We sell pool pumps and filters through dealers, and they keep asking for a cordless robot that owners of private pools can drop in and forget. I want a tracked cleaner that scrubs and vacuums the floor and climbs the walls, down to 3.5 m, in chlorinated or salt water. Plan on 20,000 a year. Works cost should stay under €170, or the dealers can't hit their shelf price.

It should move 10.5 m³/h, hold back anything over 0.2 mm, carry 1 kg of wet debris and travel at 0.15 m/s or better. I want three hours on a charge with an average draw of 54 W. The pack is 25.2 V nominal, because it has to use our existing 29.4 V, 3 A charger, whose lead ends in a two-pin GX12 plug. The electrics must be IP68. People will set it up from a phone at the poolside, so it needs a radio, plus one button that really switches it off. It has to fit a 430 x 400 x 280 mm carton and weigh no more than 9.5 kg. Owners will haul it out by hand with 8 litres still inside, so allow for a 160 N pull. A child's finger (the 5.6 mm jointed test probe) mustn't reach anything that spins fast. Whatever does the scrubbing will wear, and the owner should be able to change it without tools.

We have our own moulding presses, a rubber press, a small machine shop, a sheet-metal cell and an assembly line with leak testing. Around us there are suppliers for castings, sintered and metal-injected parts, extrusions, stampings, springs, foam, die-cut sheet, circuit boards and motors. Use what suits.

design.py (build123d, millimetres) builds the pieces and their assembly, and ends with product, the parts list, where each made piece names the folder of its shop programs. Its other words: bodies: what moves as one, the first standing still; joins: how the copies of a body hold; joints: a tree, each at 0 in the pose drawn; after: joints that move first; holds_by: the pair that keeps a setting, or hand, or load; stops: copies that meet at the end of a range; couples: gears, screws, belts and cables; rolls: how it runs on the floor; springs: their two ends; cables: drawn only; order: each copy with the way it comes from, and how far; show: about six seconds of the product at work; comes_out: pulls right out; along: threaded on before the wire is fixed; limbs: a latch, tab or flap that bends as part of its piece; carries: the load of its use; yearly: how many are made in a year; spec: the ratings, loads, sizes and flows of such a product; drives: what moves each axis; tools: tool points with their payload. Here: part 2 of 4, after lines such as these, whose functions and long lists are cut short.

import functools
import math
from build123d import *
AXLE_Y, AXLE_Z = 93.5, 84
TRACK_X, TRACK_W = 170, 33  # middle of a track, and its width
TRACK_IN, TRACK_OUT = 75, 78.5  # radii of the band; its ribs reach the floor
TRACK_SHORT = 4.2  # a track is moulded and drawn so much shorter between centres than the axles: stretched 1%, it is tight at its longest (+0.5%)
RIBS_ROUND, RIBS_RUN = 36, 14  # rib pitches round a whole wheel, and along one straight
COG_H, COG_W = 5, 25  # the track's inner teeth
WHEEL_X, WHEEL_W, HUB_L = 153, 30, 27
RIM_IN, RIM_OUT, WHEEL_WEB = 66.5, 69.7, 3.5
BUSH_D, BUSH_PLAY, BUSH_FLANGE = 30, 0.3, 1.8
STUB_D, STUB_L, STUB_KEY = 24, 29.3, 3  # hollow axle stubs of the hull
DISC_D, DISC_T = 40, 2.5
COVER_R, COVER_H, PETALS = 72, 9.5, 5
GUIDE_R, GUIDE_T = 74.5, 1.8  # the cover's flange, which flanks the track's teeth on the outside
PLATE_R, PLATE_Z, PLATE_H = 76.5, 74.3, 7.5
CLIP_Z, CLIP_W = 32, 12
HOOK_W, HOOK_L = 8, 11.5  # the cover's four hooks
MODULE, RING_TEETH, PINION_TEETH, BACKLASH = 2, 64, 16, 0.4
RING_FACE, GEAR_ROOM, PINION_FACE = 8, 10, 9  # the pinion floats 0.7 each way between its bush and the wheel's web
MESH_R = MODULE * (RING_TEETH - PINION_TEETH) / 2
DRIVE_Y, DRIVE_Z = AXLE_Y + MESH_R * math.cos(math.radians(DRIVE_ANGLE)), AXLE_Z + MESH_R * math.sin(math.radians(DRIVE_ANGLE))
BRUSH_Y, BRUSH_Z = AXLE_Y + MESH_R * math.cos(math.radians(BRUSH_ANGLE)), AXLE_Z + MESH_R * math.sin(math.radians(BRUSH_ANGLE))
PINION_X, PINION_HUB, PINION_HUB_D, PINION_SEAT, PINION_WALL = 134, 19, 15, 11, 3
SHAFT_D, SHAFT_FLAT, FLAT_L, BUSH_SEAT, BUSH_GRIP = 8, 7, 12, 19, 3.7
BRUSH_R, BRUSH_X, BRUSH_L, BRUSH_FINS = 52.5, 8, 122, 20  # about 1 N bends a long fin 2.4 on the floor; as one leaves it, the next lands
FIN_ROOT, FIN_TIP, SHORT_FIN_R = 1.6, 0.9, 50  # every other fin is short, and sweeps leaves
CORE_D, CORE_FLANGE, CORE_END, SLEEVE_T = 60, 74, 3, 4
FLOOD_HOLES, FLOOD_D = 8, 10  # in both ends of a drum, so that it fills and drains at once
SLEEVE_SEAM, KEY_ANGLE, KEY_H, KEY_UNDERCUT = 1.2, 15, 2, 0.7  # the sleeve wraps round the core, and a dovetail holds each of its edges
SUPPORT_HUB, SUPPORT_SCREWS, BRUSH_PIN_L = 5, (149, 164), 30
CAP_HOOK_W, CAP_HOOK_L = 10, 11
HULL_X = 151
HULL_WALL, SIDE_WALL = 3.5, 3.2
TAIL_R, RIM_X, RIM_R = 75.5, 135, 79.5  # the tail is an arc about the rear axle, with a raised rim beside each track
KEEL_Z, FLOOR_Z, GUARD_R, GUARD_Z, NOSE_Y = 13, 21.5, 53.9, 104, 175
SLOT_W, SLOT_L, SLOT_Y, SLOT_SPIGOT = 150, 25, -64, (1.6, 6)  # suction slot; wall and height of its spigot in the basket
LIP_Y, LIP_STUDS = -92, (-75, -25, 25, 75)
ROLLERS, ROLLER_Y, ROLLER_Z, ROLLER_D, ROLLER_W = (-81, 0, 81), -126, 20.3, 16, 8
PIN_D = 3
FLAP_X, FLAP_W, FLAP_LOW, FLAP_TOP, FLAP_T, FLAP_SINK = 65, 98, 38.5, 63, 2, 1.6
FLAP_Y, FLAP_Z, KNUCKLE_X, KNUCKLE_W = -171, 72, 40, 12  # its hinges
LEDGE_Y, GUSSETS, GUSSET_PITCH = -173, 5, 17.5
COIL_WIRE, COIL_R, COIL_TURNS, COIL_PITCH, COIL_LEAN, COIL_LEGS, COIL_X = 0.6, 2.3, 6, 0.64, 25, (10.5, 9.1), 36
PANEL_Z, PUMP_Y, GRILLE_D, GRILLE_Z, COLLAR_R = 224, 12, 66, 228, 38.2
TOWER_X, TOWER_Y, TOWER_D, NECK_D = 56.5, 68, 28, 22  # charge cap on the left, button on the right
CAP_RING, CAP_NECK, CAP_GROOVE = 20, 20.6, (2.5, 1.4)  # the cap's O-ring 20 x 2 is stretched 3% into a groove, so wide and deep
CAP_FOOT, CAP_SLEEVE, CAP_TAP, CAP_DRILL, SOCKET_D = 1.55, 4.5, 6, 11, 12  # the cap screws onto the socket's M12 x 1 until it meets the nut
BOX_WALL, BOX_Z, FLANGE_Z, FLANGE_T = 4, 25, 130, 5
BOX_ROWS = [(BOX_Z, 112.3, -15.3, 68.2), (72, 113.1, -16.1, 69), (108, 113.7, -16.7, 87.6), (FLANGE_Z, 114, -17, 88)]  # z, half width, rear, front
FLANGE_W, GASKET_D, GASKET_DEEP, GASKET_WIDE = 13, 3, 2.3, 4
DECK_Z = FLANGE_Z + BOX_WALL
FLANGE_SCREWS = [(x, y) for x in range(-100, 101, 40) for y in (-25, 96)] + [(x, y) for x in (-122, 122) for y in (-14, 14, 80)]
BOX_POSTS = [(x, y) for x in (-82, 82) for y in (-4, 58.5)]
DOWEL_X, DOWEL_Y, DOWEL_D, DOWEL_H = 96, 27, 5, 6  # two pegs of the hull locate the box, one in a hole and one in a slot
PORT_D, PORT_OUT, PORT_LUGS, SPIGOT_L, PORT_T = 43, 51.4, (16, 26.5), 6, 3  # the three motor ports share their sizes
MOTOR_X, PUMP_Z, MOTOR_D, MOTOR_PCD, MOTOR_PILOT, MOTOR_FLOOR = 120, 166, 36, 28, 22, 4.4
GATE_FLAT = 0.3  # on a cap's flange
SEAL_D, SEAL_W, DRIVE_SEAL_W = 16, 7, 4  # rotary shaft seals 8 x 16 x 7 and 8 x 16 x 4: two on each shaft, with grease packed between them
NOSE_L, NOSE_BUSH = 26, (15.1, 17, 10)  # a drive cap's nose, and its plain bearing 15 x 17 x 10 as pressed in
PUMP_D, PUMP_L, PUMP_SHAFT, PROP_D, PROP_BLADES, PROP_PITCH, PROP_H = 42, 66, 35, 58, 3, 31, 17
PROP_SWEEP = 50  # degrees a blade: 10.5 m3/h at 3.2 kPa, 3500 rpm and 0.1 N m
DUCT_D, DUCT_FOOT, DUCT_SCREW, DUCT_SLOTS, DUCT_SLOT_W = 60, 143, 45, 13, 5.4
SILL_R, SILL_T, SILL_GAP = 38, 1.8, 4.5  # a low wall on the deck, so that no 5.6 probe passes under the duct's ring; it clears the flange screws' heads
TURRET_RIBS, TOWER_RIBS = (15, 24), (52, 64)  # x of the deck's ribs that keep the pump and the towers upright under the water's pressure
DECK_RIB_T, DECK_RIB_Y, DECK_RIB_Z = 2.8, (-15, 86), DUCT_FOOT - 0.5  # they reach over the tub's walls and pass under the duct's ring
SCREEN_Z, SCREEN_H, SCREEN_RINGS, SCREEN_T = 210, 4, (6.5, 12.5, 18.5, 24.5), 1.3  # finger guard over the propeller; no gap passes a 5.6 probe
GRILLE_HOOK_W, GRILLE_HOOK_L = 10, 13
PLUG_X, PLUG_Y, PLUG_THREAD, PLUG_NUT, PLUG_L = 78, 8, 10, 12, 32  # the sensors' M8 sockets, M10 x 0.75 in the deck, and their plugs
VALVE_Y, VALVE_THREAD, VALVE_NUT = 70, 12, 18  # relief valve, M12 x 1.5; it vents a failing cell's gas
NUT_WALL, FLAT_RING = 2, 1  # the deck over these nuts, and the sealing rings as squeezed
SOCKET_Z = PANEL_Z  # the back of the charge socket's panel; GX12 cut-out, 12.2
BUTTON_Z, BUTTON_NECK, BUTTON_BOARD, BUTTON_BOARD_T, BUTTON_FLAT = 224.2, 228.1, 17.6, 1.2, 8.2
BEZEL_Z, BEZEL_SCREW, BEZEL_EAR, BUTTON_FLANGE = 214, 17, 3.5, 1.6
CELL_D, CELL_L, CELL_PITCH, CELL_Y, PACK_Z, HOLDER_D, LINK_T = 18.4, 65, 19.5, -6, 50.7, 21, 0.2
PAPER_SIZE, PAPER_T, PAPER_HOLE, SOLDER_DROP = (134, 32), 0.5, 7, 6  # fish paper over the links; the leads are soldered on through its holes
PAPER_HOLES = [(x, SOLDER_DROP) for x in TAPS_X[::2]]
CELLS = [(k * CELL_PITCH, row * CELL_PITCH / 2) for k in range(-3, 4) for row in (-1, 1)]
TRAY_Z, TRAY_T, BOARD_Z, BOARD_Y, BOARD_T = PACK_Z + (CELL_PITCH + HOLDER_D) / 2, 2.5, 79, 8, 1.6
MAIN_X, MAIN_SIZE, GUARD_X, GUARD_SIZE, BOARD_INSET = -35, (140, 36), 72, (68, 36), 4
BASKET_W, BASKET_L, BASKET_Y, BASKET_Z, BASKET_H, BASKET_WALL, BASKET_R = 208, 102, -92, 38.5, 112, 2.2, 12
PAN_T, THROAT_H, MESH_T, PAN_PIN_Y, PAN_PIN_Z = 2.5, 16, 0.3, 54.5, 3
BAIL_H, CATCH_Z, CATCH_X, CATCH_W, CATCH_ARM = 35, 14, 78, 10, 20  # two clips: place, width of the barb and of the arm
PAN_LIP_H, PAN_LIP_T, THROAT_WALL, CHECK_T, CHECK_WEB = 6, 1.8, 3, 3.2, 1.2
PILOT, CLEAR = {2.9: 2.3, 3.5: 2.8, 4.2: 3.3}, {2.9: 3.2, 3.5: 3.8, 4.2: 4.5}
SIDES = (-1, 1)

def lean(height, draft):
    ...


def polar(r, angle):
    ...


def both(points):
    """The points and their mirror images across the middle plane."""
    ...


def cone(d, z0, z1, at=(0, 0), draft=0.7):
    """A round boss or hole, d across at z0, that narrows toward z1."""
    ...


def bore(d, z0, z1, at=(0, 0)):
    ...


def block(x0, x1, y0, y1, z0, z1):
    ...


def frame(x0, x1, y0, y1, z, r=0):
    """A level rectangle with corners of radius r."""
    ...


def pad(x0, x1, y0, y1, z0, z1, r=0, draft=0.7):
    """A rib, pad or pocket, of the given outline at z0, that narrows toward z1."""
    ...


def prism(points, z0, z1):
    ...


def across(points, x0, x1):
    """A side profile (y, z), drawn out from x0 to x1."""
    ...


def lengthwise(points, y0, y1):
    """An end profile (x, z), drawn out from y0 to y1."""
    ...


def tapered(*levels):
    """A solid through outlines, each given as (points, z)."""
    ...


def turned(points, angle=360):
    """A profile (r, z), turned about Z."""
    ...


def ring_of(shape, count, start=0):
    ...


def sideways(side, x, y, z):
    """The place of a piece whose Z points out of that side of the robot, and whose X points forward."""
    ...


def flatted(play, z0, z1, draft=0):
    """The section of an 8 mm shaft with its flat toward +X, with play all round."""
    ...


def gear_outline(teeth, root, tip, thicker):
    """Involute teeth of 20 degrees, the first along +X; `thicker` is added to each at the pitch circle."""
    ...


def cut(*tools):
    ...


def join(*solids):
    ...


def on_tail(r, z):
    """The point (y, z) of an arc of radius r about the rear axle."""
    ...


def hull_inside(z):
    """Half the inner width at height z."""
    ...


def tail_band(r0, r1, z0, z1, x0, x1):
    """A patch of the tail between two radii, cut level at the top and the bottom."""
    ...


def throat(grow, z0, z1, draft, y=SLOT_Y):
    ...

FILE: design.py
def make_drain_flap():
    """In the tail's coordinates, about its own middle."""
    r0, r1, half = TAIL_R - FLAP_SINK, TAIL_R - FLAP_SINK + FLAP_T, FLAP_W / 2
    inner = on_tail(r0 + 1, FLAP_TOP - 1)[0]
    with BuildPart() as flap:
        join(tail_band(r0, r1, FLAP_LOW, FLAP_TOP - 0.2, -half, half))
        join(across([(inner, FLAP_TOP - 0.2), (FLAP_Y, FLAP_TOP), (LEDGE_Y, FLAP_TOP - 0.05), (LEDGE_Y, FLAP_TOP - 1.9), (inner + 0.5, FLAP_TOP - 2.3)], -half, half))
        gusset = [(LEDGE_Y, FLAP_TOP - 1), (inner, FLAP_TOP - 1), list(on_tail(r0 + 1, 52)), on_tail(r0 + 1, 42), on_tail(r1, 42)]
        for x in ((k - (GUSSETS - 1) / 2) * GUSSET_PITCH for k in range(GUSSETS)):
            join(across(gusset, x - 2, x + 2).intersect(Plane.XZ.location * pad(x - 1.1, x + 1.1, 30, 70, 150, 175)).solid())
        for x in (-KNUCKLE_X, KNUCKLE_X):
            join(across([(FLAP_Y + 1.5, FLAP_TOP - 1), (FLAP_Y + 1.5, FLAP_Z), (FLAP_Y - 1.5, FLAP_Z), (FLAP_Y - 1.5, FLAP_TOP - 1)], x - KNUCKLE_W / 2, x + KNUCKLE_W / 2))
            join(sideways(1, x, FLAP_Y, FLAP_Z) * bore(6.6, -KNUCKLE_W / 2, KNUCKLE_W / 2))
        cut(sideways(1, 0, FLAP_Y, FLAP_Z) * bore(PIN_D + 0.25, -half, half))
    return flap.part


def make_flap_spring():
    """The coil lies along Z. One leg runs down to the flap's ledge, the other leans on the tail."""
    high, wire = (COIL_TURNS + COIL_LEAN / 360) * COIL_PITCH, COIL_WIRE / 2
    coil = Edge.make_helix(COIL_PITCH, high, COIL_R)
    with BuildPart() as spring:
        join(turned([(COIL_R - wire, 0), [COIL_R, -wire], (COIL_R + wire, 0), (COIL_R + wire, high), [COIL_R, high + wire], (COIL_R - wire, high)]))  # close-wound
        join(*(Solid.make_cylinder(wire - 0.01, leg, Plane(coil @ end, z_dir=(coil % end) * way)) for end, way, leg in zip((0, 1), SIDES, COIL_LEGS)))
    return spring.part


def make_roller():
    r, w = ROLLER_D / 2, ROLLER_W / 2
    half = [(r, 0), (r, 1.2), (r - 0.1, w - 1.2), [r - 0.45, w - 0.35], (r - 1.3, w), (r - 2.2, w), (r - 2.4, 1.2), (3.8, 1.2), (3.6, w), (PIN_D / 2 + 0.12, w)]
    with BuildPart() as roller:
        join(turned(half + [type(p)((p[0], -p[1])) for p in half[:0:-1]]))
    return roller.part


def make_suction_lip():
    """A rubber blade behind the slot; its studs are pulled through the keel."""
    with BuildPart() as lip:
        join(across([(-7, 0), (-7, -2.5), (5, -2.5), (1, -10.5), (2.6, -11), (8, -2.5), (8, 0)], -95, 95))
        join(*(Pos(x, 0) * turned([(0, -1), (1.65, -1), (1.65, HULL_WALL), (2.4, HULL_WALL), (1.2, HULL_WALL + 3), (0, HULL_WALL + 3)]) for x in LIP_STUDS))
    return lip.part


# ---------------------------------------------------------------- Tracks and wheels; Z points out of the robot's side
def make_track():
    """At its free length. X runs forward, and the middle of the loop is the origin."""
    centres = 2 * AXLE_Y - TRACK_SHORT
    step, run = 360 / RIBS_ROUND, centres / RIBS_RUN
    places = [Pos(centres / 2, 0) * Rot(0, 0, k * step - 90) for k in range(RIBS_ROUND // 2)] + [Pos(centres / 2 - k * run, 0) * Rot(0, 0, 90) for k in range(RIBS_RUN)]
    places += [Rot(0, 0, 180) * place for place in places]
    bar = lambda r, t, w: Wire.make_polygon([(r, -t / 2, -w / 2), (r, t / 2, -w / 2), (r, t / 2, w / 2), (r, -t / 2, w / 2)])
    root, half = TRACK_OUT - 0.3, TRACK_W / 2
    crowned = prism([(root, -2.1), (AXLE_Z - 1.3, -1.5), [AXLE_Z, 0], (AXLE_Z - 1.3, 1.5), (root, 2.1)], -half, half)
    end = [(root - 1, half - 0.1), (AXLE_Z - 2, half - 0.6), [AXLE_Z - 0.4, half - 1.4], (AXLE_Z + 0.3, half - 3)]
    rib = crowned.intersect(lengthwise(end + [type(p)((p[0], -p[1])) for p in end[::-1]], -3, 3)).solid()
    cog = Solid.make_loft([bar(TRACK_IN + 0.3, 4.4, COG_W), bar(TRACK_IN - COG_H, 2.6, COG_W - 1)], ruled=True)
    with BuildPart() as track:
        with BuildSketch():
            SlotCenterToCenter(centres, 2 * TRACK_OUT)
            SlotCenterToCenter(centres, 2 * TRACK_IN, mode=Mode.SUBTRACT)
        extrude(amount=TRACK_W / 2, both=True)
        join(*(place * tooth for place in places for tooth in (rib, cog)))
    return track.part


def hook_windows(reach=TRACK_IN):
    """Four windows in the wheel's rim, toward +X, +Y, -X and -Y; the cover's hooks are pressed in through them to take it off."""
    ledge = WHEEL_W - HOOK_L + 0.2
    return ring_of(Plane.YZ.location * pad(-HOOK_W / 2 - 0.2, HOOK_W / 2 + 0.2, ledge - 4, ledge, RIM_IN - 0.5, reach, draft=-0.55), 4)


def make_wheel():
    """One moulding for all four corners, with the ring gear inside its rim."""
    web, hub, ring = GEAR_ROOM + WHEEL_WEB, (BUSH_D + BUSH_PLAY) / 2, MODULE * RING_TEETH / 2
    taper, relief = lean(HUB_L, 0.55), GEAR_ROOM - RING_FACE
    section = [(hub + 0.4, 0), (hub + 3, 0), (hub + 3.2, GEAR_ROOM), (ring - 1.5, GEAR_ROOM), (ring - 1.5, relief), (ring + 3, relief), (ring + 3.1, 0), (TRACK_IN, 0), (TRACK_IN, 3), (RIM_OUT, 3),
               (RIM_OUT - 0.3, WHEEL_W), (RIM_IN + 0.6, WHEEL_W), (RIM_IN + 0.2, WHEEL_W - 1), (RIM_IN, web), (hub + 3.1, web), (hub + 2.8, HUB_L), (hub - taper, HUB_L), (hub, 0.5)]
    window = [polar(59, -21), list(polar(59, 0)), polar(59, 21), (39, 11), [31, 0], (39, -11)]
    with BuildPart() as wheel:
        join(turned(section))
        # the hub runs on through the gear's room, to bear on the bush's flange
        cut(prism(gear_outline(RING_TEETH, ring - 2, ring + 2.5, BACKLASH / 2), -1, GEAR_ROOM).cut(bore(2 * MESH_R, -1, GEAR_ROOM)), *hook_windows())
        join(*ring_of(pad(RIM_OUT - 1, TRACK_IN - 0.05, -1.5, 1.5, 2.9, WHEEL_W, draft=0.55), RIBS_ROUND, 180 / RIBS_ROUND))  # fins between the track's teeth
        cut(*ring_of(prism(window, GEAR_ROOM - 1, web + 1), 4, 45))
        join(*(rib for a in (-11, 11) for rib in ring_of(pad(hub + 1.5, RIM_IN + 1.5, -1.3, 1.3, web - 0.1, web + 11.5), 4, a)))
    return wheel.part


def make_wheel_bush():
    """Keyed to the hull's stub; the wheel runs on it."""
    r, stub = BUSH_D / 2 + lean(2, 0.55), STUB_D / 2 + 0.1
    with BuildPart() as bush:
        join(turned([(stub + 0.4, 0), (r + 4, 0), (r + 4, BUSH_FLANGE), (r, BUSH_FLANGE), (r - lean(STUB_L - BUSH_FLANGE, 0.55), STUB_L - 0.5), (r - 0.8, STUB_L), (stub - lean(STUB_L, 0.55), STUB_L), (stub, 0.5)]))
        cut(pad(-stub - 1.2, stub + 1.2, -STUB_KEY / 2 - 0.1, STUB_KEY / 2 + 0.1, -0.5, STUB_L + 1, draft=0.55))
    return bush.part


def make_wheel_disc():
    """Its spigot centres it in the stub, and its lugs lie in the bush's keyways."""
    spigot = STUB_D / 2 - 2.65
    with BuildPart() as disc:
        join(turned([(CLEAR[4.2] / 2, 0), (spigot - 2, 0), (spigot - 1.9, -2.5), (spigot - 0.4, -2.5), (spigot, -2), (spigot, 0), (DISC_D / 2, 0), (DISC_D / 2, DISC_T), (CLEAR[4.2] / 2, DISC_T)]))
        join(*ring_of(block(STUB_D / 2 - 0.05, STUB_D / 2 + 0.9, -1.1, 1.1, -0.8, 0.5), 2))
    return disc.part


def petal(grow):
    """The mouth and the floor of a large recess in the wheel cover."""
    g = grow
    mouth = [(17 - g, -4 - g), [36, -16.5 - g], (55 + g / 2, -17 - g), [62.5 + g, 0], (55 + g / 2, 17 + g), [36, 16.5 + g], (17 - g, 4 + g), [14 - g, 0]]
    floor = [(35 - g, -6 - g), [43, -12 - g], (54 + g / 2, -11.5 - g), [59.5 + g, 0], (54 + g / 2, 11.5 + g), [43, 12 + g], (35 - g, 6 + g), [32.5 - g, 0]]
    return mouth, floor


def make_wheel_cover():
    r, h = COVER_R, COVER_H
    section = [(0, h), (30, h - 0.1), (63, h - 1), [69.3, h - 3], (r - 0.2, 2.5), (r, GUIDE_T), (GUIDE_R, GUIDE_T), (GUIDE_R, 0), (r - 2, 0), (r - 2.2, 2.2), (r - 2.9, 3.2), (RIM_IN + 1.3, 3.3), (RIM_IN + 1.2, 0), (RIM_IN, 0),
               (RIM_IN - 0.05, -2), (RIM_IN - 0.6, -3), (RIM_IN - 2.1, -3), (RIM_IN - 2.3, h - 4.3), (30, h - 3.3), (0, h - 3.2)]
    (mouth, floor), (back, back_floor) = petal(0), petal(1.2)
    dart = lambda e: [(24 + 8 * e, -1 + 0.6 * e), (57 - e, -6 + 2 * e), [60 - 2 * e, 0], (57 - e, 6 - 2 * e), (24 + 8 * e, 1 - 0.6 * e)]
    hook = [(RIM_IN - 2.2, 0.5), (RIM_IN - 1.9, -HOOK_L - 3.4), (RIM_IN - 0.8, -HOOK_L - 3.4), (RIM_IN + 0.9, -HOOK_L - 0.8), (RIM_IN + 0.9, -HOOK_L), (RIM_IN - 0.2, -HOOK_L), (RIM_IN - 0.2, 0.5)]
    with BuildPart() as cover:
        join(turned(section))
        cut(*ring_of(block(RIM_IN - 4, r, -HOOK_W / 2 - 1.5, HOOK_W / 2 + 1.5, -4, 0), 4))
        join(*ring_of(lengthwise(hook, -HOOK_W / 2, HOOK_W / 2), 4))
        join(*ring_of(tapered((back, h - 2), (back_floor, h - 7.6)), PETALS))
        cut(*ring_of(tapered((mouth, h + 0.1), (floor, h - 4.6)), PETALS))
        cut(*ring_of(tapered((dart(0), h + 0.1), (dart(1), h - 2)), PETALS, 180 / PETALS))
    return cover.part


def plate_outline(inset, tip):
    r, z = PLATE_R + inset, PLATE_Z - inset / 3
    end = math.sqrt(r * r - (AXLE_Y - tip) ** 2)
    return [(-tip, -z), (tip, -z), (tip, -end), [AXLE_Y - r, 0], (tip, end), (tip, z), (-tip, z), (-tip, end), [r - AXLE_Y, 0], (-tip, -end)]


def make_side_plate():
    """It fills the waist between the wheel covers; two clips hold it to the hull. Y points up."""
    reach = WHEEL_X + WHEEL_W + 0.2 - HULL_X
    with BuildPart() as plate:
        join(tapered((plate_outline(0, 60), 0), (plate_outline(0.2, 59.8), 3.5), (plate_outline(6, 42), PLATE_H)))
        cut(tapered((plate_outline(2.1, 49), -0.1), (plate_outline(2.3, 48.5), 2.2), (plate_outline(7, 39), PLATE_H - 3)))
        for k in SIDES:
            y, catch = k * CLIP_Z, -reach - (HULL_X - hull_inside(AXLE_Z + k * CLIP_Z)) - 0.2
            join(pad(-11, 11, y - 1.5, y + 1.5, PLATE_H - 2, -reach, draft=0.55))
            join(across([(y - k * 1.1, -reach + 0.1), (y + k * 0.4, -reach + 0.1), (y + k * 0.4, catch), (y + k * 1.3, catch), (y + k * 1.25, catch - 1), (y, catch - 4), (y - k * 1, catch - 4)], -CLIP_W / 2, CLIP_W / 2))
    return plate.part


def make_pinion():
    """The same moulding drives a wheel and is driven for a brush. Its long hub runs in a drive cap's nose, or in a bush of the hull."""
    pitch, top = MODULE * PINION_TEETH / 2, PINION_HUB + PINION_FACE
    teeth = lambda e: gear_outline(PINION_TEETH, pitch - 2.3 - e, pitch + MODULE - e, -BACKLASH / 2 - 2 * e)
    with BuildPart() as pinion:
        join(tapered((teeth(0), PINION_HUB), (teeth(lean(PINION_FACE, 0.7)), top)))
        join(cone(PINION_HUB_D, PINION_HUB, 0, draft=0.55))
        cut(cone(22, top, PINION_HUB + 3), cone(9.6, PINION_HUB + 3.1, PINION_SEAT + PINION_WALL), bore(CLEAR[4.2], 0, top))
        cut(flatted(0.04, PINION_SEAT, -0.1, -0.55), cone(SHAFT_D + 1.2, -0.1, 0.5, draft=45))
    return pinion.part


def make_pinion_bush():
    """A slit clip bearing that carries a brush's pinion. It snaps into the hull's wall, and the hub then keeps it open."""
    r, seat = PINION_HUB_D / 2 + 0.15, BUSH_SEAT / 2 - 0.03
    with BuildPart() as bush:
        join(turned([(r + 0.4, 1.3), (12, 1.3), (12, 0), (seat, 0), (seat, -BUSH_GRIP), (seat + 0.5, -BUSH_GRIP), (seat + 0.5, -BUSH_GRIP - 0.5), (seat - 0.4, -BUSH_GRIP - 1.6), (r - 0.06, -BUSH_GRIP - 1.6), (r, 0.9)]))
        cut(pad(-1.7, 1.7, 0, 14, 1.4, -6))
    return bush.part


# ---------------------------------------------------------------- Brushes; Z points outward from the inner end
def core_radius(z):
    return CORE_D / 2 - lean(BRUSH_L - z, 0.55)


def core_keys(play):
    """Two dovetails, one on each side of the sleeve's seam at +X; they widen toward the outer end, for draft."""
    def section(z, neck):
        r, head = core_radius(z), neck + KEY_UNDERCUT
        return [(r - 1, -neck), (r, -neck), (r + KEY_H + play, -head), (r + KEY_H + play, head), (r, neck), (r - 1, neck)], z
    return [Rot(0, 0, s * KEY_ANGLE) * tapered(section(-play, 0.8 + play), section(BRUSH_L + play, 2.6 + play)) for s in SIDES]


def flood_holes(wall, z0, z1):
    """A ring of holes that reach out to the radius `wall`."""
    return ring_of(cone(FLOOD_D, z0, z1, (wall - FLOOD_D / 2, 0)), FLOOD_HOLES, 180 / FLOOD_HOLES)


def core_windows(reach=CORE_D):
    """The end cap's hooks catch in these, toward -Y and +Y."""
    return [block(-CAP_HOOK_W / 2 - 0.3, CAP_HOOK_W / 2 + 0.3, s * (core_radius(0) - 3.5), s * reach, CAP_HOOK_L - 0.2, CAP_HOOK_L + 3.8) for s in SIDES]


def make_brush_core():
    end, r = BRUSH_L + CORE_END, core_radius(0)
    tip = PINION_X + PINION_SEAT - BRUSH_X
    with BuildPart() as core:
        join(turned([(r, 0), (CORE_D / 2, BRUSH_L), (CORE_FLANGE / 2, BRUSH_L), (CORE_FLANGE / 2, end), (0, end), (0, BRUSH_L), (CORE_D / 2 - 4.4, BRUSH_L), (r - 2, 0)]))
        join(*core_keys(0))
        join(flatted(0.1, end - 0.1, tip, 0.55))
        cut(cone(PILOT[2.9] + 0.1, tip, end - 0.5, draft=0.5), *core_windows())
        cut(*flood_holes(CORE_D / 2 - 4.8, end, BRUSH_L))
    return core.part


def make_brush_cap():
    """It sits in the core's open end, where two hooks hold and key it, and runs on the support's pin."""
    r, pin, w, ledge = core_radius(0) - 2.2, SHAFT_D / 2 + 0.12, CAP_HOOK_W / 2, CAP_HOOK_L
    hook = [(r - 2.3, -0.5), (r - 2.1, ledge + 3.4), (r - 1.1, ledge + 3.4), (r + 0.7, ledge + 0.8), (r + 0.7, ledge), (r - 0.4, ledge), (r - 0.4, -0.5)]
    with BuildPart() as cap:
        join(turned([(pin + 0.4, -2.6), (CORE_FLANGE / 2, -2.6), (CORE_FLANGE / 2, 0), (r, 0), (r - 0.08, 7), (r - 0.6, 8), (r - 2.2, 8), (r - 2.4, 0), (pin + 2.7, 0), (pin + 2.5, 10), (pin + 0.12, 10), (pin, -2.2)]))
        cut(*(pad(-w - 1.7, w + 1.7, s * (r - 5), s * (r + 2), 9, 0) for s in SIDES))
        join(*ring_of(lengthwise(hook, -w, w), 2, 90))
        cut(*flood_holes(r - 2.7, -2.6, 0))
    return cap.part


def make_brush_sleeve():
    """The core's dovetails hold and drive it, between the flanges of core and cap. A worn one is peeled off from below, and a new one pressed on."""
    fin = lambda r: prism([(CORE_D / 2, -FIN_ROOT / 2), (r, -FIN_TIP / 2), (r, FIN_TIP / 2), (CORE_D / 2, FIN_ROOT / 2)], 0, BRUSH_L)
    with BuildPart() as sleeve:
        join(*ring_of(fin(BRUSH_R), BRUSH_FINS // 2, 360 / BRUSH_FINS), *ring_of(fin(SHORT_FIN_R), BRUSH_FINS // 2)[1:])  # the seam takes the place of a short one
        cut(*(bore(2 * BRUSH_R + 2, k * BRUSH_L / 4 - 1, k * BRUSH_L / 4 + 1) for k in (1, 2, 3)))  # slits let the fins follow the floor
        join(cone(CORE_D + 2 * SLEEVE_T, BRUSH_L, 0, draft=0.55))
        cut(cone(CORE_D, BRUSH_L, 0, draft=0.55), *core_keys(0.05))
        cut(block(0, BRUSH_R, -SLEEVE_SEAM / 2, SLEEVE_SEAM / 2, 0, BRUSH_L))
    return sleeve.part


def make_brush_support():
    """About the brush axis, X along it."""
    top, reach = GUARD_Z - BRUSH_Z, [y - BRUSH_Y for y in SUPPORT_SCREWS]
    with BuildPart() as support:
        join(across([(-8, 3), [-4, -7.5], (7, -5), (reach[1] + 4, top - 14), (reach[1] + 4, top), (2, top)], -1.5, 1.5))
        join(*(sideways(s, 0, 0, 0) * cone(14.4, 0, SUPPORT_HUB) for s in SIDES))
        join(*(bore(7.4, top - 14, top, (0, y)) for y in reach))
        cut(sideways(1, 0, 0, 0) * bore(SHAFT_D - 0.08, -6, 6), *(cone(PILOT[3.5], top, top - 12, (0, y), 0.5) for y in reach))
    return support.part


# ---------------------------------------------------------------- Sealed box
PORT_BOSSES = [(a * PORT_LUGS[0], b * PORT_LUGS[1]) for a in SIDES for b in SIDES]
MOTOR_SCREWS = [polar(MOTOR_PCD / 2, 45 + 90 * k) for k in range(4)]
BEZEL_AT = [(TOWER_X + s * BEZEL_SCREW, TOWER_Y) for s in SIDES]
PUMP_AT = Pos(0, PUMP_Y, PUMP_Z) * Rot(0, 0, 90)


def box_frame(grow, z):
    _, x, y0, y1 = BOX_ROWS[-1]
    return frame(-x - grow, x + grow, y0 - grow, y1 + grow, z, 7 + grow)


def box_body(d=0):
    rows = [(z + (d, 0.25 * d, 0.25 * d, 0.01 * d)[k], x - d, y0 + d, y1 - d) for k, (z, x, y0, y1) in enumerate(BOX_ROWS)]
    return Solid.make_loft([frame(-x, x, y0, y1, z, 7 - d) for z, x, y0, y1 in rows], ruled=True)


def port_holes(depth, widening):
    """A motor port's bore, the step for its O-ring 43 x 2, and its four pilot holes; Z = 0 is the motor's face."""
    r = PORT_D / 2
    return [turned([(0, SPIGOT_L + 1), (r + 2.6, SPIGOT_L + 1), (r + 2.6, SPIGOT_L - 1.55), (r, SPIGOT_L - 1.55), (r + widening, SPIGOT_L - depth), (0, SPIGOT_L - depth)]),
            *(cone(PILOT[3.5], SPIGOT_L + 0.01, SPIGOT_L - 11, p, 0.5) for p in PORT_BOSSES)]


def dowel_seat(side, grow, high, draft=0.55):
    """The room for one of the hull's pegs, `grow` larger all round: a hole on the left, a slot on the right."""
    r, x = DOWEL_D / 2 + grow, side * DOWEL_X
    if side < 0:
        return cone(2 * r, BOX_Z - 0.1, BOX_Z + high, (x, DOWEL_Y), draft)
    return pad(x - r - 0.8, x + r + 0.8, DOWEL_Y - r, DOWEL_Y + r, BOX_Z - 0.1, BOX_Z + high, r - 0.3, draft)


def make_box_tub():
    under = FLANGE_Z - FLANGE_T
    with BuildPart() as room:
        join(box_body(BOX_WALL))
        cut(*(cone(8.4, TRAY_Z, BOX_Z, p, -0.55) for p in BOX_POSTS))
        cut(*(dowel_seat(s, 2.6, DOWEL_H + 3.5) for s in SIDES))
        # ribs that cradle the pack and stiffen the floor
        cut(*(pad(x - 1.3, x + 1.3, y0, y1, BOX_Z, 36) for x in (k * CELL_PITCH for k in (-3, -1, 1, 3)) for y0, y1 in ((-20, CELL_Y - 1.2), (CELL_Y + CELL_L + 1.2, 75))))
        cut(*(pad(s * (3 * CELL_PITCH + HOLDER_D / 2), s * 120, y - 1.3, y + 1.3, BOX_Z, 44) for s in SIDES for y in (CELL_Y + 7.5, CELL_Y + CELL_L - 7.5)))
    with BuildPart() as tub:
        join(box_body(), Solid.make_loft([box_frame(FLANGE_W - 0.1, under), box_frame(FLANGE_W, FLANGE_Z)], ruled=True))
        join(*(cone(7.4, under + 0.1, under - 8, p) for p in FLANGE_SCREWS))
        for s in SIDES:
            join(*(sideways(s, MOTOR_X, DRIVE_Y, DRIVE_Z) * cone(d, SPIGOT_L, -11.5, p, -0.55) for d, p in [(PORT_OUT - 0.2, (0, 0)), *((7.2, p) for p in PORT_BOSSES)]))
        cut(room.part)
        cut(*(sideways(s, MOTOR_X, DRIVE_Y, DRIVE_Z) * hole for s in SIDES for hole in port_holes(18, -0.16)))
        groove = [Solid.make_loft([box_frame(0.3 + k * GASKET_WIDE / 2, z) for z in (FLANGE_Z - GASKET_DEEP, FLANGE_Z + 1)], ruled=True) for k in SIDES]
        cut(groove[1].cut(groove[0]))
        cut(*(cone(PILOT[3.5], FLANGE_Z + 0.01, FLANGE_Z - 10.5, p, 0.5) for p in FLANGE_SCREWS))
        cut(*(dowel_seat(s, 0.06, DOWEL_H + 0.7) for s in SIDES))
        cut(*(dowel_seat(s, 0.6, 0.7, 45) for s in SIDES))
        cut(*(cone(PILOT[4.2], BOX_Z - 0.01, BOX_Z + 24, p, 0.5) for p in BOX_POSTS), *(cone(PILOT[3.5], TRAY_Z + 0.01, BOX_Z + 27, p, 0.5) for p in BOX_POSTS))
    return tub.part


def make_box_gasket():
    """Its middle plane is z = 0."""
    path = box_frame(0.3, 0)
    with BuildPart() as gasket:
        with BuildSketch(Plane(path @ 0, z_dir=path % 0)):
            Circle(GASKET_D / 2)
        sweep(path=path)
    return gasket.part


def button_tower(grow, z):
    """The oval tower under the button's bezel, `grow` outside its wall, from z down."""
    x, y = BEZEL_SCREW + 6 + grow, TOWER_D / 2 + grow
    return Pos(TOWER_X, TOWER_Y) * pad(-x, x, -y, y, z, DECK_Z - 1 if grow == 0 else FLANGE_Z - 1, y - 1, -0.6)


def tower_hollow(side):
    if side < 0:
        return Pos(-TOWER_X, TOWER_Y) * turned([(0, FLANGE_Z - 1), (12, FLANGE_Z - 1), (11, PANEL_Z - 3), (7.9, PANEL_Z - 3), (7.8, SOCKET_Z), (0, SOCKET_Z)])
    bosses = [pad(TOWER_X + s * (BEZEL_SCREW - 3.2), TOWER_X + s * (BEZEL_SCREW + 8), TOWER_Y - 3.2, TOWER_Y + 3.2, BEZEL_Z - 9.5, BEZEL_Z, 3, -0.7) for s in SIDES]
    return button_tower(-3, BEZEL_Z - 3).cut(*bosses).fuse(cone(15.9, BEZEL_Z - 4, BUTTON_Z + 1, (TOWER_X, TOWER_Y), 0.55))


FITTINGS = [*((p, PLUG_THREAD, PLUG_NUT) for p in both([(PLUG_X, PLUG_Y)])), ((0, VALVE_Y), VALVE_THREAD, VALVE_NUT)]  # place, thread and nut

def make_box_cover():
    """A deck with the pump's turret, and two towers that bring the charge socket and the button up to the panel."""
    turret = [(p[1], PUMP_Y + p[0]) for p in PORT_BOSSES]
    feet = both([(DUCT_SCREW, PUMP_Y)])
    with BuildPart() as cover:
        join(Solid.make_loft([box_frame(FLANGE_W, FLANGE_Z), box_frame(FLANGE_W - 0.1, DECK_Z)], ruled=True))
        join(Solid.make_loft([box_frame(-BOX_WALL - 0.3, FLANGE_Z + 0.1), box_frame(-BOX_WALL - 0.6, FLANGE_Z - 4)], ruled=True).cut(Solid.make_loft([box_frame(-BOX_WALL - 2.5, FLANGE_Z), box_frame(-BOX_WALL - 2.3, FLANGE_Z - 4.1)], ruled=True)))  # spigot
        join(*(pad(x - 1.2, x + 1.2, -19, 90, DECK_Z - 0.1, DECK_Z + 7) for x in (-110, -92, 92, 110)), pad(-92, 92, 44.8, 47.2, DECK_Z - 0.1, DECK_Z + 6.9))
        for places, front in ((TURRET_RIBS, DECK_RIB_Y[1]), (TOWER_RIBS, TOWER_Y)):
            join(*(pad(s * x - DECK_RIB_T / 2, s * x + DECK_RIB_T / 2, DECK_RIB_Y[0], front, DECK_Z - 0.1, DECK_RIB_Z) for x in places for s in SIDES))
        join(cone(PORT_OUT, PUMP_Z + SPIGOT_L, DECK_Z - 1, (0, PUMP_Y), -0.55), *(cone(7.2, PUMP_Z + SPIGOT_L, DECK_Z - 1, p, -0.55) for p in turret))
        join(*(cone(7.2, DUCT_FOOT, DECK_Z - 1, p, -0.7) for p in feet))
        sill = DUCT_FOOT - SILL_GAP
        join(Pos(0, PUMP_Y) * turned([(SILL_R - SILL_T, DECK_Z - 0.1), (SILL_R, DECK_Z - 0.1), (SILL_R - 0.05, sill), (SILL_R - SILL_T + 0.05, sill)]))
        join(cone(TOWER_D, PANEL_Z, DECK_Z - 1, (-TOWER_X, TOWER_Y), -0.6), cone(CAP_NECK, PANEL_Z - 1, SOCKET_Z + 2.5, (-TOWER_X, TOWER_Y), 0.55))
        rim, high = CAP_NECK / 2 + CAP_GROOVE[0], CAP_GROOVE[1]
        join(Pos(-TOWER_X, TOWER_Y, PANEL_Z) * turned([(rim, 0), (TOWER_D / 2, 0), (TOWER_D / 2 - 0.05, high), (rim + 0.05, high)]))
        join(button_tower(0, BEZEL_Z), cone(NECK_D + 0.2, BEZEL_Z - 1, BUTTON_NECK, (TOWER_X, TOWER_Y), 0.55))
        cut(*(cone(PILOT[2.9], BEZEL_Z + 0.01, BEZEL_Z - 7.5, p, 0.5) for p in BEZEL_AT))
        cut(*(tower_hollow(s) for s in SIDES), bore(SOCKET_D + 0.2, SOCKET_Z - 1, SOCKET_Z + 3, (-TOWER_X, TOWER_Y)), cone(18, BUTTON_NECK + 0.01, BUTTON_Z, (TOWER_X, TOWER_Y)))
        cut(bore(SOCKET_D + 2.4, SOCKET_Z - 1, SOCKET_Z + 0.78, (-TOWER_X, TOWER_Y)))  # seat of the socket's O-ring 12 x 1
        join(block(TOWER_X + BUTTON_FLAT + 0.1, TOWER_X + 9.6, TOWER_Y - 3.6, TOWER_Y + 3.6, BUTTON_Z - 0.1, BUTTON_Z + 0.9))
        cut(*(PUMP_AT * hole for hole in port_holes(PUMP_Z + SPIGOT_L - FLANGE_Z + 1, 0.42)), *(cone(3.6, FLANGE_Z - 0.01, PUMP_Z - 7.5, p, 0.55) for p in turret))
        cut(*(cone(PILOT[3.5], DUCT_FOOT + 0.01, DUCT_FOOT - 11, p, 0.5) for p in feet))
        cut(*(bore(CLEAR[3.5], FLANGE_Z - 1, DECK_Z + 1, p) for p in FLANGE_SCREWS), *(bore(d + 0.2, FLANGE_Z - 1, DECK_Z + 1, p) for p, d, _ in FITTINGS))
        pocket = lambda nut: [polar((nut + 0.4) / math.sqrt(3), 60 * k) for k in range(6)]  # it keeps the nut from turning
        cut(*(Pos(*p) * prism(pocket(nut), FLANGE_Z - 1, DECK_Z - NUT_WALL) for p, _, nut in FITTINGS))
    return cover.part


def motor_cap(nose):
    """It carries a motor on one face and its lip seals in the `nose` (r, z) on the other, and closes a port. Z = 0 is the motor's face."""
    r, seat, top = PORT_D / 2 - 0.2, SEAL_D / 2, SPIGOT_L + PORT_T
    with BuildPart() as cap:
        join(turned([(MOTOR_PILOT / 2 + 0.05, 0), (r - 0.5, 0), (r - 0.05, 0.6), (r, SPIGOT_L), (PORT_OUT / 2, SPIGOT_L), (PORT_OUT / 2, top), (r - 2.4, top), (r - 2.6, MOTOR_FLOOR), (seat + 2.3, MOTOR_FLOOR),
                     *nose, (SHAFT_D / 2 + 0.5, MOTOR_FLOOR), (SHAFT_D / 2 + 0.5, 2.6), (MOTOR_PILOT / 2 + 0.05, 2.6)]))
        lug = prism([(r, -4.3), (math.hypot(*PORT_LUGS), -4.3), [math.hypot(*PORT_LUGS) + 4.3, 0], (math.hypot(*PORT_LUGS), 4.3), (r, 4.3)], SPIGOT_L, top)
        join(*(Rot(0, 0, math.degrees(math.atan2(y, x))) * lug for x, y in PORT_BOSSES))
        cut(*(bore(CLEAR[3.5], 0, top + 1, p) for p in PORT_BOSSES), *(bore(3.2, -1, MOTOR_FLOOR + 1, p) for p in MOTOR_SCREWS))
        cut(*(bore(5.5, MOTOR_FLOOR - 0.78, MOTOR_FLOOR + 1, p) for p in MOTOR_SCREWS))  # seats of the O-rings 3 x 1 under the screws' heads
        cut(block(PORT_OUT / 2 - GATE_FLAT, PORT_OUT, -8, 8, 0, top + 1))
    return cap.part


def make_drive_cap():
    """Its nose carries the pinion's outer bearing, in line with the seals and the motor's pilot whatever the hull does."""
    seat, sleeve, shoulder = SEAL_D / 2, NOSE_BUSH[1] / 2, NOSE_L - NOSE_BUSH[2]
    nose = [(seat + 2.07, NOSE_L), (sleeve + 0.4, NOSE_L), (sleeve + 0.04, NOSE_L - 1), (sleeve - 0.05, shoulder), (seat + 0.1, shoulder),
            (seat, MOTOR_FLOOR + 2 * DRIVE_SEAL_W), (seat - 0.08, MOTOR_FLOOR)]
    gusset = [(seat + 1.5, MOTOR_FLOOR - 0.5), (PORT_D / 2 - 2, MOTOR_FLOOR - 0.5), (PORT_D / 2 - 2, SPIGOT_L + PORT_T - 0.5), (seat + 1.5, NOSE_L - 4)]
    with BuildPart() as cap:
        join(motor_cap(nose))
        join(*ring_of(lengthwise(gusset, -2, 2).intersect(pad(0, PORT_D, -1.1, 1.1, 0, NOSE_L)).solid(), 4))
    return cap.part


def make_pump_cap():
    """Of stainless steel, so that it passes the motor's heat to the water."""
    seat, mouth = SEAL_D / 2, MOTOR_FLOOR + 2 * SEAL_W + 0.6
    return motor_cap([(seat + 2.1, mouth), (seat + 0.4, mouth), (seat, mouth - 0.6), (seat, MOTOR_FLOOR)])


def blade(sweep, below, above, thinning=0):
    """A strip of the propeller's left-hand helix, `sweep` degrees long, from `below` to `above` its middle surface; it thins toward both edges."""
    def section(u):
        a, tip = u * sweep / 2, PROP_D / 2 + (below < -5) * 6
        z, full = PROP_H / 2 - a / 360 * PROP_PITCH, 1 - thinning * u * u
        return Wire.make_polygon([(*polar(r, a), z + h * full) for r, h in ((6.5, below), (tip, below), (tip, above), (6.5, above))])
    return Solid.make_loft([section(k / 4 - 1) for k in range(9)])


def make_propeller():
    with BuildPart() as propeller:
        join(cone(15, 0, PROP_H), *ring_of(blade(PROP_SWEEP, -1.3, 1.3, 0.62), PROP_BLADES))
        cut(flatted(0.04, PINION_SEAT, -0.1, -0.55), cone(SHAFT_D + 1.2, -0.1, 0.5, draft=45), bore(CLEAR[4.2], 0, PROP_H), cone(9.6, PROP_H + 0.1, PINION_SEAT + PINION_WALL))
    return propeller.part


def duct_section(e=0):
    """The duct's inner line (r, z) from the feet up, e into its wall."""
    r = DUCT_D / 2 + e
    return [(r + 7.4, DUCT_FOOT), (r + 6.5, 184), (r + 2, 187.5), (r + 0.25, 193), (r - 0.03, SCREEN_Z), (r + 0.14, GRILLE_Z - 1)]


def duct_inlets():
    """Slots too narrow for a finger, on both sides of the two screws' legs."""
    slot = pad(DUCT_D / 2, DUCT_D / 2 + 9.9, -DUCT_SLOT_W / 2, DUCT_SLOT_W / 2, DUCT_FOOT - 1, 184, draft=0.55)
    return [Rot(0, 0, s * 90 + (k - (DUCT_SLOTS - 1) / 2) * 12) * slot for s in SIDES for k in range(DUCT_SLOTS)]


def duct_windows(reach=DUCT_D):
    """The grille's hooks catch in these, and are pressed in through them with the lid open."""
    ledge = GRILLE_Z - GRILLE_HOOK_L + 0.2
    return [block(s * (DUCT_D / 2 - 0.7), s * reach, -GRILLE_HOOK_W / 2 - 0.3, GRILLE_HOOK_W / 2 + 0.3, ledge - 4, ledge) for s in SIDES]


def make_pump_duct():
    r, ring = DUCT_D / 2, DUCT_FOOT + 3
    section = [*duct_section(), (r + 0.5, GRILLE_Z), (r + 2.4, GRILLE_Z), (r + 2.8, 193.5), (r + 4.2, 189), (r + 8.9, 185.3), (r + 9.8, ring), (r + 13.5, ring), (r + 13.5, DUCT_FOOT)]
    with BuildPart() as duct:
        join(turned(section), *(pad(s * (r + 9), s * (DUCT_SCREW + 5), -6, 6, DUCT_FOOT, ring, 2) for s in SIDES))
        cut(*duct_inlets(), *duct_windows())
        t, top = SCREEN_T / 2, SCREEN_Z + SCREEN_H
        join(*(turned([(a - t, SCREEN_Z), (a + t, SCREEN_Z), (a + t - 0.08, top), (a - t + 0.08, top)]) for a in SCREEN_RINGS))
        join(*ring_of(pad(-r - 1, r + 1, -1, 1, SCREEN_Z, top + 1), 4, 45)[:2])  # vanes carry the rings
        cut(*(bore(CLEAR[3.5], DUCT_FOOT - 1, ring + 1, (s * DUCT_SCREW, 0)) for s in SIDES))
    return duct.part


# ---------------------------------------------------------------- Battery and boards
def make_cell_holder():
    """Fourteen rings for 18650 cells. Z = 0 is the cells' end; lips at the top and the bottom keep them in."""
    with BuildPart() as holder:
        with BuildSketch(Plane.XY.offset(-1.2)):
            with Locations(*CELLS):
                Circle(HOLDER_D / 2)
        extrude(amount=1.2)
        cut(block(-80, 80, -16.5, 16.5, -2, 0))
        join(*(cone(HOLDER_D, 0, 9, p, 1) for p in CELLS))
        cut(*(cone(CELL_D + 0.04, 0, 9.1, p, -0.75) for p in CELLS))
    return holder.part


def cell_link(columns):
    with BuildPart() as link:  # nickel-plated strip
        with BuildSketch():
            RectangleRounded((columns - 1) * CELL_PITCH + 9, CELL_PITCH + 9, 2)
            Circle(2, mode=Mode.SUBTRACT)
        extrude(amount=LINK_T)
    return link.part


def make_cell_link():
    return cell_link(2)


def make_end_link():
    return cell_link(1)


def make_pack_insulator():
    """Self-adhesive fish paper over the links of one end; X and Y are those of the rear holder."""
    with BuildPart() as paper:
        with BuildSketch():
            RectangleRounded(*PAPER_SIZE, 2)
            with Locations(*PAPER_HOLES):
                Circle(PAPER_HOLE / 2, mode=Mode.SUBTRACT)
        extrude(amount=PAPER_T)
    return paper.part


def make_battery_pad():
    with BuildPart() as foam:
        with BuildSketch():
            RectangleRounded(134, CELL_L, 3)
        extrude(amount=2)
    return foam.part


def board_holes(size):
    return [(a * (size[0] / 2 - BOARD_INSET), b * (size[1] / 2 - BOARD_INSET)) for a in SIDES for b in SIDES]


BOARD_SCREWS = [(x + u, BOARD_Y + v) for x, size in ((MAIN_X, MAIN_SIZE), (GUARD_X, GUARD_SIZE)) for u, v in board_holes(size)] + [(MAIN_X, BOARD_Y + v) for _, v in board_holes(MAIN_SIZE)[:2]]


def make_battery_tray():
    """It straps the pack down on its pad and carries both boards."""
    top = TRAY_Z + TRAY_T
    with BuildPart() as tray:
        join(pad(-106, 107, -11, 63.5, TRAY_Z, top, 4))
        join(*(cone(6.2, BOARD_Z, top - 0.1, p, -0.7) for p in BOARD_SCREWS))
        cut(*(pad(s * a, s * b, 29, 47, TRAY_Z - 1, top + 1, 4) for s in SIDES for a, b in ((4, 32), (40, 100))))  # ways for leads and air
        cut(*(bore(CLEAR[3.5], TRAY_Z - 1, top + 1, p) for p in BOX_POSTS), *(cone(PILOT[2.9], BOARD_Z + 0.01, TRAY_Z + 1, p, 0.5) for p in BOARD_SCREWS))
    return tray.part


def bare_board(size, holes):
    with BuildPart() as board:
        with BuildSketch():
            RectangleRounded(*size, 2)
            with Locations(*holes):
                Circle(1.6, mode=Mode.SUBTRACT)
        extrude(amount=BOARD_T)
    return board.part


MAIN_HOLES = board_holes(MAIN_SIZE) + [(0, v) for _, v in board_holes(MAIN_SIZE)[:2]]


def make_main_board():
    return bare_board(MAIN_SIZE, MAIN_HOLES)


def make_protection_board():
    return bare_board(GUARD_SIZE, board_holes(GUARD_SIZE))


def make_button_board():
    with BuildPart() as board:
        with BuildSketch():
            Circle(BUTTON_BOARD / 2)
            split(bisect_by=Plane.YZ.offset(BUTTON_FLAT), keep=Keep.BOTTOM)  # the flat keys it in the tower
        extrude(amount=BUTTON_BOARD_T)
    return board.part


# ---------------------------------------------------------------- Filter basket; the middle of its lower edge is the origin
BASKET_DRAFT = 0.8
BASKET_WALLS = [(a, (BASKET_L if a % 180 else BASKET_W) / 2) for a in (0, 90, 180, 270)]  # each wall's direction and distance


def basket_body(d=0):
    return pad(-BASKET_W / 2 + d, BASKET_W / 2 - d, -BASKET_L / 2 + d, BASKET_L / 2 - d, 0, BASKET_H - d, BASKET_R - d, BASKET_DRAFT)


def on_wall(angle, distance):
    """The middle of a wall's inner face; X runs along the wall and Z points outward."""
    return Rot(0, 0, angle) * Pos(distance - BASKET_WALL, 0, 0) * Rot(0, -BASKET_DRAFT, 0) * Pos(0, 0, BASKET_H / 2 + 3) * Plane.YZ.location


LONG_MESH, SHORT_MESH, TOP_MESH = (BASKET_W - 28, BASKET_H - 16), (BASKET_L - 28, BASKET_H - 16), (BASKET_W - 28, BASKET_L - 20)
MESH_AT = [on_wall(*wall) for wall in BASKET_WALLS] + [Pos(0, 0, BASKET_H - BASKET_WALL)]
MESH_SIZES = [SHORT_MESH, LONG_MESH, SHORT_MESH, LONG_MESH, TOP_MESH]
PAN_LUGS = 70


def mesh_panel(size):
    with BuildPart() as mesh:  # nylon mesh, 180 micron
        with BuildSketch():
            RectangleRounded(*size, 3)
        extrude(amount=MESH_T)
    return mesh.part


def make_long_mesh():
    return mesh_panel(LONG_MESH)


def make_short_mesh():
    return mesh_panel(SHORT_MESH)


def make_top_mesh():
    return mesh_panel(TOP_MESH)


def make_basket():
    """A frame moulded onto its five mesh panels, with a grip on top and lugs for its floor."""
    rear, top = -BASKET_L / 2, BASKET_H + BAIL_H
    with BuildPart() as basket:
        join(basket_body())
        cut(basket_body(BASKET_WALL))
        for place, (w, h) in zip(MESH_AT, MESH_SIZES):
            across_count = 4 if w > 100 else 2
            u, v = (w - 2) / across_count, (h - 2) / 2
            cut(place * mesh_panel((w, h)))
            cut(*(place * pad((i - across_count / 2) * u + 3, (i + 1 - across_count / 2) * u - 3, j * v + 3, (j + 1) * v - 3, 0.1, 4, 3, -3) for i in range(across_count) for j in (-1, 0)))
        join(across([(-1.5, BASKET_H - 0.1), (1.5, BASKET_H - 0.1), (1.1, top + 1), (-1.1, top + 1)], -70, 70).intersect(lengthwise([(-64, BASKET_H - 1), (64, BASKET_H - 1), (42, top), (-42, top)], -5, 5)).solid())
        cut(Plane.XZ.location * pad(-36, 36, BASKET_H + 3, top - 9, -3, 3, 5, 0))
        lug = [(-rear - 1, 0.1), (PAN_PIN_Y, PAN_PIN_Z - 2.9), [PAN_PIN_Y + 2.9, PAN_PIN_Z], (PAN_PIN_Y, PAN_PIN_Z + 2.9), (-rear - 1, PAN_PIN_Z + 3.2)]
        join(*(across(lug, s * (PAN_LUGS + 0.2), s * (PAN_LUGS + 3.2)) for s in SIDES))
        cut(sideways(1, 0, PAN_PIN_Y, PAN_PIN_Z) * bore(PIN_D + 0.25, -90, 90))
        catch = [(rear + 1, CATCH_Z - 2.6), (rear - 1.2, CATCH_Z - 2), (rear - 1.4, CATCH_Z - 1), (rear - 1.4, CATCH_Z), (rear + 1, CATCH_Z)]
        join(*(across(catch, s * CATCH_X - CATCH_W / 2 - 1, s * CATCH_X + CATCH_W / 2 + 1) for s in SIDES))
    return basket.part


THROAT_Y = SLOT_Y - BASKET_Y
THROAT_GROW = SLOT_SPIGOT[0] + 0.05  # with its draft, 0.3 clear of the hull's spigot
CHECK_STUDS = [(x, THROAT_Y - SLOT_L / 2 - THROAT_GROW - 6) for x in (-55, 0, 55)]


BARB_Z = CATCH_Z + 0.05


def barb_slots():
    """The mould reaches the clips' barbs through these, which lie outside the basket's wall and its sand lip."""
    return [pad(s * CATCH_X - CATCH_W / 2 - 0.4, s * CATCH_X + CATCH_W / 2 + 0.4, -BASKET_L / 2 - 1.9, -BASKET_L / 2 + 0.1, -PAN_T - 1, BARB_Z, draft=0.55) for s in SIDES]


def floor_lip():
    """It stands inside the basket's wall all round and keeps the sand from the joint; at the hinge it leans back, to swing clear."""
    x, y, r = BASKET_W / 2 - BASKET_WALL, BASKET_L / 2 - BASKET_WALL, BASKET_R - BASKET_WALL
    level = lambda e, back, z: frame(e - x, x - e, e - y, y - e - back, z, r - e)
    outside = Solid.make_loft([level(0.15, 0, 0), level(0.19, 0.8, 1.8), level(0.28, 0.8, PAN_LIP_H)], ruled=True)
    return outside.cut(Solid.make_loft([level(0.15 + PAN_LIP_T, 0.5, 0), level(0.05 + PAN_LIP_T, 0.5, PAN_LIP_H)], ruled=True))


def make_basket_floor():
    """It hinges down to empty the basket; its throat stands over the suction slot."""
    rear, y = -BASKET_L / 2, CHECK_STUDS[0][1]
    arm = [(rear - 1.5, -PAN_T), (rear - 1.72, BARB_Z + 5), (rear - 2.7, BARB_Z + 5), (rear - 3.05, -PAN_T)]
    barb = [(rear - 2, BARB_Z), (rear - 0.2, BARB_Z), (rear - 0.25, BARB_Z + 0.7), (rear - 2, BARB_Z + 4.5)]
    with BuildPart() as floor:
        join(pad(-BASKET_W / 2 - 2.4, BASKET_W / 2 + 2.4, rear - 2.4, -rear + 2.4, -PAN_T, 0, BASKET_R + 2.4), floor_lip())
        join(throat(THROAT_GROW + THROAT_WALL, -0.1, THROAT_H, 0.7, THROAT_Y), pad(-SLOT_W / 2, SLOT_W / 2, y - 6, y + 5, -0.1, THROAT_H, 2))
        cut(throat(THROAT_GROW, THROAT_H + 1, -PAN_T - 1, -0.7, THROAT_Y), pad(-SLOT_W / 2 + 2.2, SLOT_W / 2 - 2.2, y - 3.8, y + 3.6, -PAN_T - 0.1, THROAT_H - 2))
        cut(*(bore(3, 0, THROAT_H + 1, p) for p in CHECK_STUDS))
        lug = [(-rear + 0.3, -PAN_T), (PAN_PIN_Y + 3.3, -PAN_T), (PAN_PIN_Y + 3.2, PAN_PIN_Z), [PAN_PIN_Y, PAN_PIN_Z + 3.2], (-rear + 0.3, PAN_PIN_Z)]
        join(*(across(lug, s * (PAN_LUGS - 4), s * PAN_LUGS) for s in SIDES))
        cut(sideways(1, 0, PAN_PIN_Y, PAN_PIN_Z) * bore(PIN_D - 0.08, -90, 90))
        for x in (-CATCH_X, CATCH_X):  # a clip's arm is twice as wide as its barb, and is rooted in the full plate on both sides of the slot
            join(across(arm, x - CATCH_ARM / 2, x + CATCH_ARM / 2).intersect(pad(x - CATCH_ARM / 2, x + CATCH_ARM / 2, rear - 9, rear, -PAN_T, BARB_Z + 6)).solid())
            join(across(barb, x - CATCH_W / 2, x + CATCH_W / 2))
        cut(*barb_slots())
    return floor.part


CHECK_ROOT = CHECK_STUDS[0][1] + 3.5


def make_check_flap():
    """A thick panel on a thin web. It lies on the throat, and the flow lifts it; 145 mm of water sag it by 1.4. Z = 0 is its underside."""
    lap = THROAT_GROW + THROAT_WALL - 0.2
    x, front = SLOT_W / 2 + lap, THROAT_Y + SLOT_L / 2 + lap
    with BuildPart() as flap:
        join(pad(-x, x, CHECK_STUDS[0][1] - 5, front, 0, CHECK_WEB, 3))
        join(pad(0.1 - x, x - 0.1, CHECK_ROOT + 0.7, front - 0.1, CHECK_WEB, CHECK_T, 3, 15))
        join(*(pad(u - 1, u + 1, CHECK_ROOT + 2, front - 1.5, CHECK_T - 0.2, CHECK_T + 2) for u in range(-60, 61, 30)))
        join(*(Pos(*p) * turned([(0, 0.5), (1.45, 0.5), (1.45, -2), (2.2, -2), (1, -4.5), (0, -4.5)]) for p in CHECK_STUDS))
    return flap.part


# ---------------------------------------------------------------- Bought parts
def pan_head(d, head, high, length, tip):
    with BuildPart() as screw:
        join(turned([(0, -length), (d * (0.1 if tip > 1 else 0.39), -length), (d / 2, tip - length), (d / 2, 0), (head / 2, 0), (head / 2, high * 0.5), [head * 0.44, high * 0.82], (head * 0.3, high), (0, high)]))
        cut(*ring_of(across([(-d * 0.5, high + 0.1), (d * 0.5, high + 0.1), (d * 0.15, high * 0.25), (-d * 0.15, high * 0.25)], -d * 0.11, d * 0.11), 4)[:2])
    return screw.part


def make_tapping_screw(d, length):
    return pan_head(d, round(1.9 * d, 1), 0.83 * d, length, 0.8 * d)


def make_machine_screw(d, length):
    return pan_head(d, 8, 3.1, length, 0.12 * d)


def make_flanged_screw():
    """ISO 7380-2, M3 x 10."""
    with BuildPart() as screw:
        join(turned([(0, -10), (1.2, -10), (1.5, -9.6), (1.5, 0), (3.45, 0), (3.45, 0.7), (2.6, 0.7), [2.1, 1.3], (1.3, 1.65), (0, 1.65)]))
        cut(prism([polar(2 / math.sqrt(3), 60 * k) for k in range(6)], 0.6, 2))
    return screw.part


def make_spring_washer(inside, outside, high):
    """DIN 127 B, pressed flat."""
    with BuildPart() as washer:
        join(make_ring(inside, outside, high))
        cut(block(0, outside, -0.15, 0.15, 0, high))
    return washer.part


def make_ring(inside, outside, high):
    with BuildPart() as ring:
        join(bore(outside, 0, high))
        cut(bore(inside, 0, high))
    return ring.part


def make_pin(d, length):
    with BuildPart() as pin:
        join(bore(d, 0, length))
        chamfer(pin.edges().filter_by(GeomType.CIRCLE), 0.1 * d)
    return pin.part


def make_o_ring(inside, cord):
    with BuildPart() as ring:
        Torus((inside + cord) / 2, cord / 2)
    return ring.part


def make_nut(thread, flats, high):
    with BuildPart() as nut:
        with BuildSketch():
            RegularPolygon(flats / 2, 6, major_radius=False)
            Circle(thread / 2, mode=Mode.SUBTRACT)
        extrude(amount=high)
    return nut.part


def make_cell():
    r = CELL_D / 2
    with BuildPart() as cell:
        join(turned([(0, 0), (r - 0.4, 0), (r, 0.5), (r, CELL_L - 1.7), (r - 0.4, CELL_L - 1.2), (3.3, CELL_L - 1.2), (3.3, CELL_L), (0, CELL_L)]))
    return cell.part


def make_lip_seal(width):
    """Its air side lies on z = 0; the open side with the spring faces the water."""
    r, out = SHAFT_D / 2, SEAL_D / 2
    section = [(out - 0.3, 0), (out, 0.1), (out, 0.9), (out - 0.3, 1), (out - 1, 1), (out - 1.1, 0.29), (r + 1.9, 0.29), (r + 1.7, 0.43), (r + 2.3, 0.66), (r + 2.1, 0.94), (r + 1.4, 0.94), (r, 0.71), (r + 1, 0.29), (r + 1.2, 0)]
    with BuildPart() as seal:
        join(turned([(a, share * width) for a, share in section]))
    return seal.part


def motor_case(rows):
    """A motor behind its face: rows of (diameter, length)."""
    with BuildPart() as case:
        z = 0
        for d, length in rows:
            join(turned([(0, z), (d / 2 - 0.4, z), (d / 2, z - 0.4), (d / 2, z - length + 0.4), (d / 2 - 0.4, z - length), (0, z - length)]))
            z -= length
        join(bore(MOTOR_PILOT, 0, 2.5))
        cut(*(bore(3, 0, -7, p) for p in MOTOR_SCREWS), bore(SHAFT_D + 0.1, 3, -16))
    return case.part


def make_gear_motor():
    return motor_case([(MOTOR_D, 39.5), (MOTOR_D - 0.2, 57), (32.2, 14)])  # gearbox, motor, encoder


def make_pump_motor():
    return motor_case([(PUMP_D, 6), (PUMP_D - 0.2, PUMP_L - 12), (PUMP_D, 6)])


def make_motor_shaft(length):
    """The motors are ordered with this shaft: stainless, ground round where the seals run, with a flat, and tapped M4 in its end."""
    with BuildPart() as shaft:
        join(bore(SHAFT_D, -15.9, length))
        chamfer(shaft.edges().group_by(Axis.Z)[-1], 0.4)
        cut(block(SHAFT_FLAT - SHAFT_D / 2, SHAFT_D, -5, 5, length - FLAT_L, length), bore(4, length, length - 11))
    return shaft.part


def make_charge_socket():
    """GX12, two pins. The panel's back lies on its flange, at z = 0."""
    with BuildPart() as socket:
        join(turned([(0, -6.5), (6, -6.5), (6, -2), (7.5, -2), (7.5, 0), (6, 0), (6, 9.1), (5.6, 9.5), (4.8, 9.5), (4.8, 1), (0, 1)]))
        cut(block(-1.1, 1.1, 4.2, 5.4, 1, 10))
        join(*(bore(1, -10, 7.5, (s * 2.7, 0)) for s in SIDES))
    return socket.part


def make_antenna():
    with BuildPart() as antenna:
        with BuildSketch():
            RectangleRounded(35, 12, 1)
        extrude(amount=0.3)
    return antenna.part


def make_relief_valve():
    """Z = 0 is the face under its hexagon. Gas leaves by four windows under its hood; the water's pressure holds it shut."""
    with BuildPart() as valve:
        join(make_nut(6, 17, 3), turned([(3, -8), (VALVE_THREAD / 2, -8), (VALVE_THREAD / 2, 2), (8, 2), (8, 9), (7, 10), (0, 10), (0, 3), (3, 3)]))
        cut(*ring_of(block(6, 9, -2, 2, 4.5, 7), 4))
    return valve.part


def make_sensor_socket():
    """M8, coding A, three contacts, front mount. The seat of its flange lies on z = 0."""
    r = PLUG_THREAD / 2
    with BuildPart() as socket:
        join(turned([(0, -12), (r, -12), (r, 0), (6.5, 0), (6.5, 2.6), (6.1, 3), (4, 3), (4, -4), (2.7, -4), (2.7, 2.5), (0, 2.5)]))
        cut(block(-0.45, 0.45, 2.35, 2.9, -4, 3))  # keyway
    return socket.part
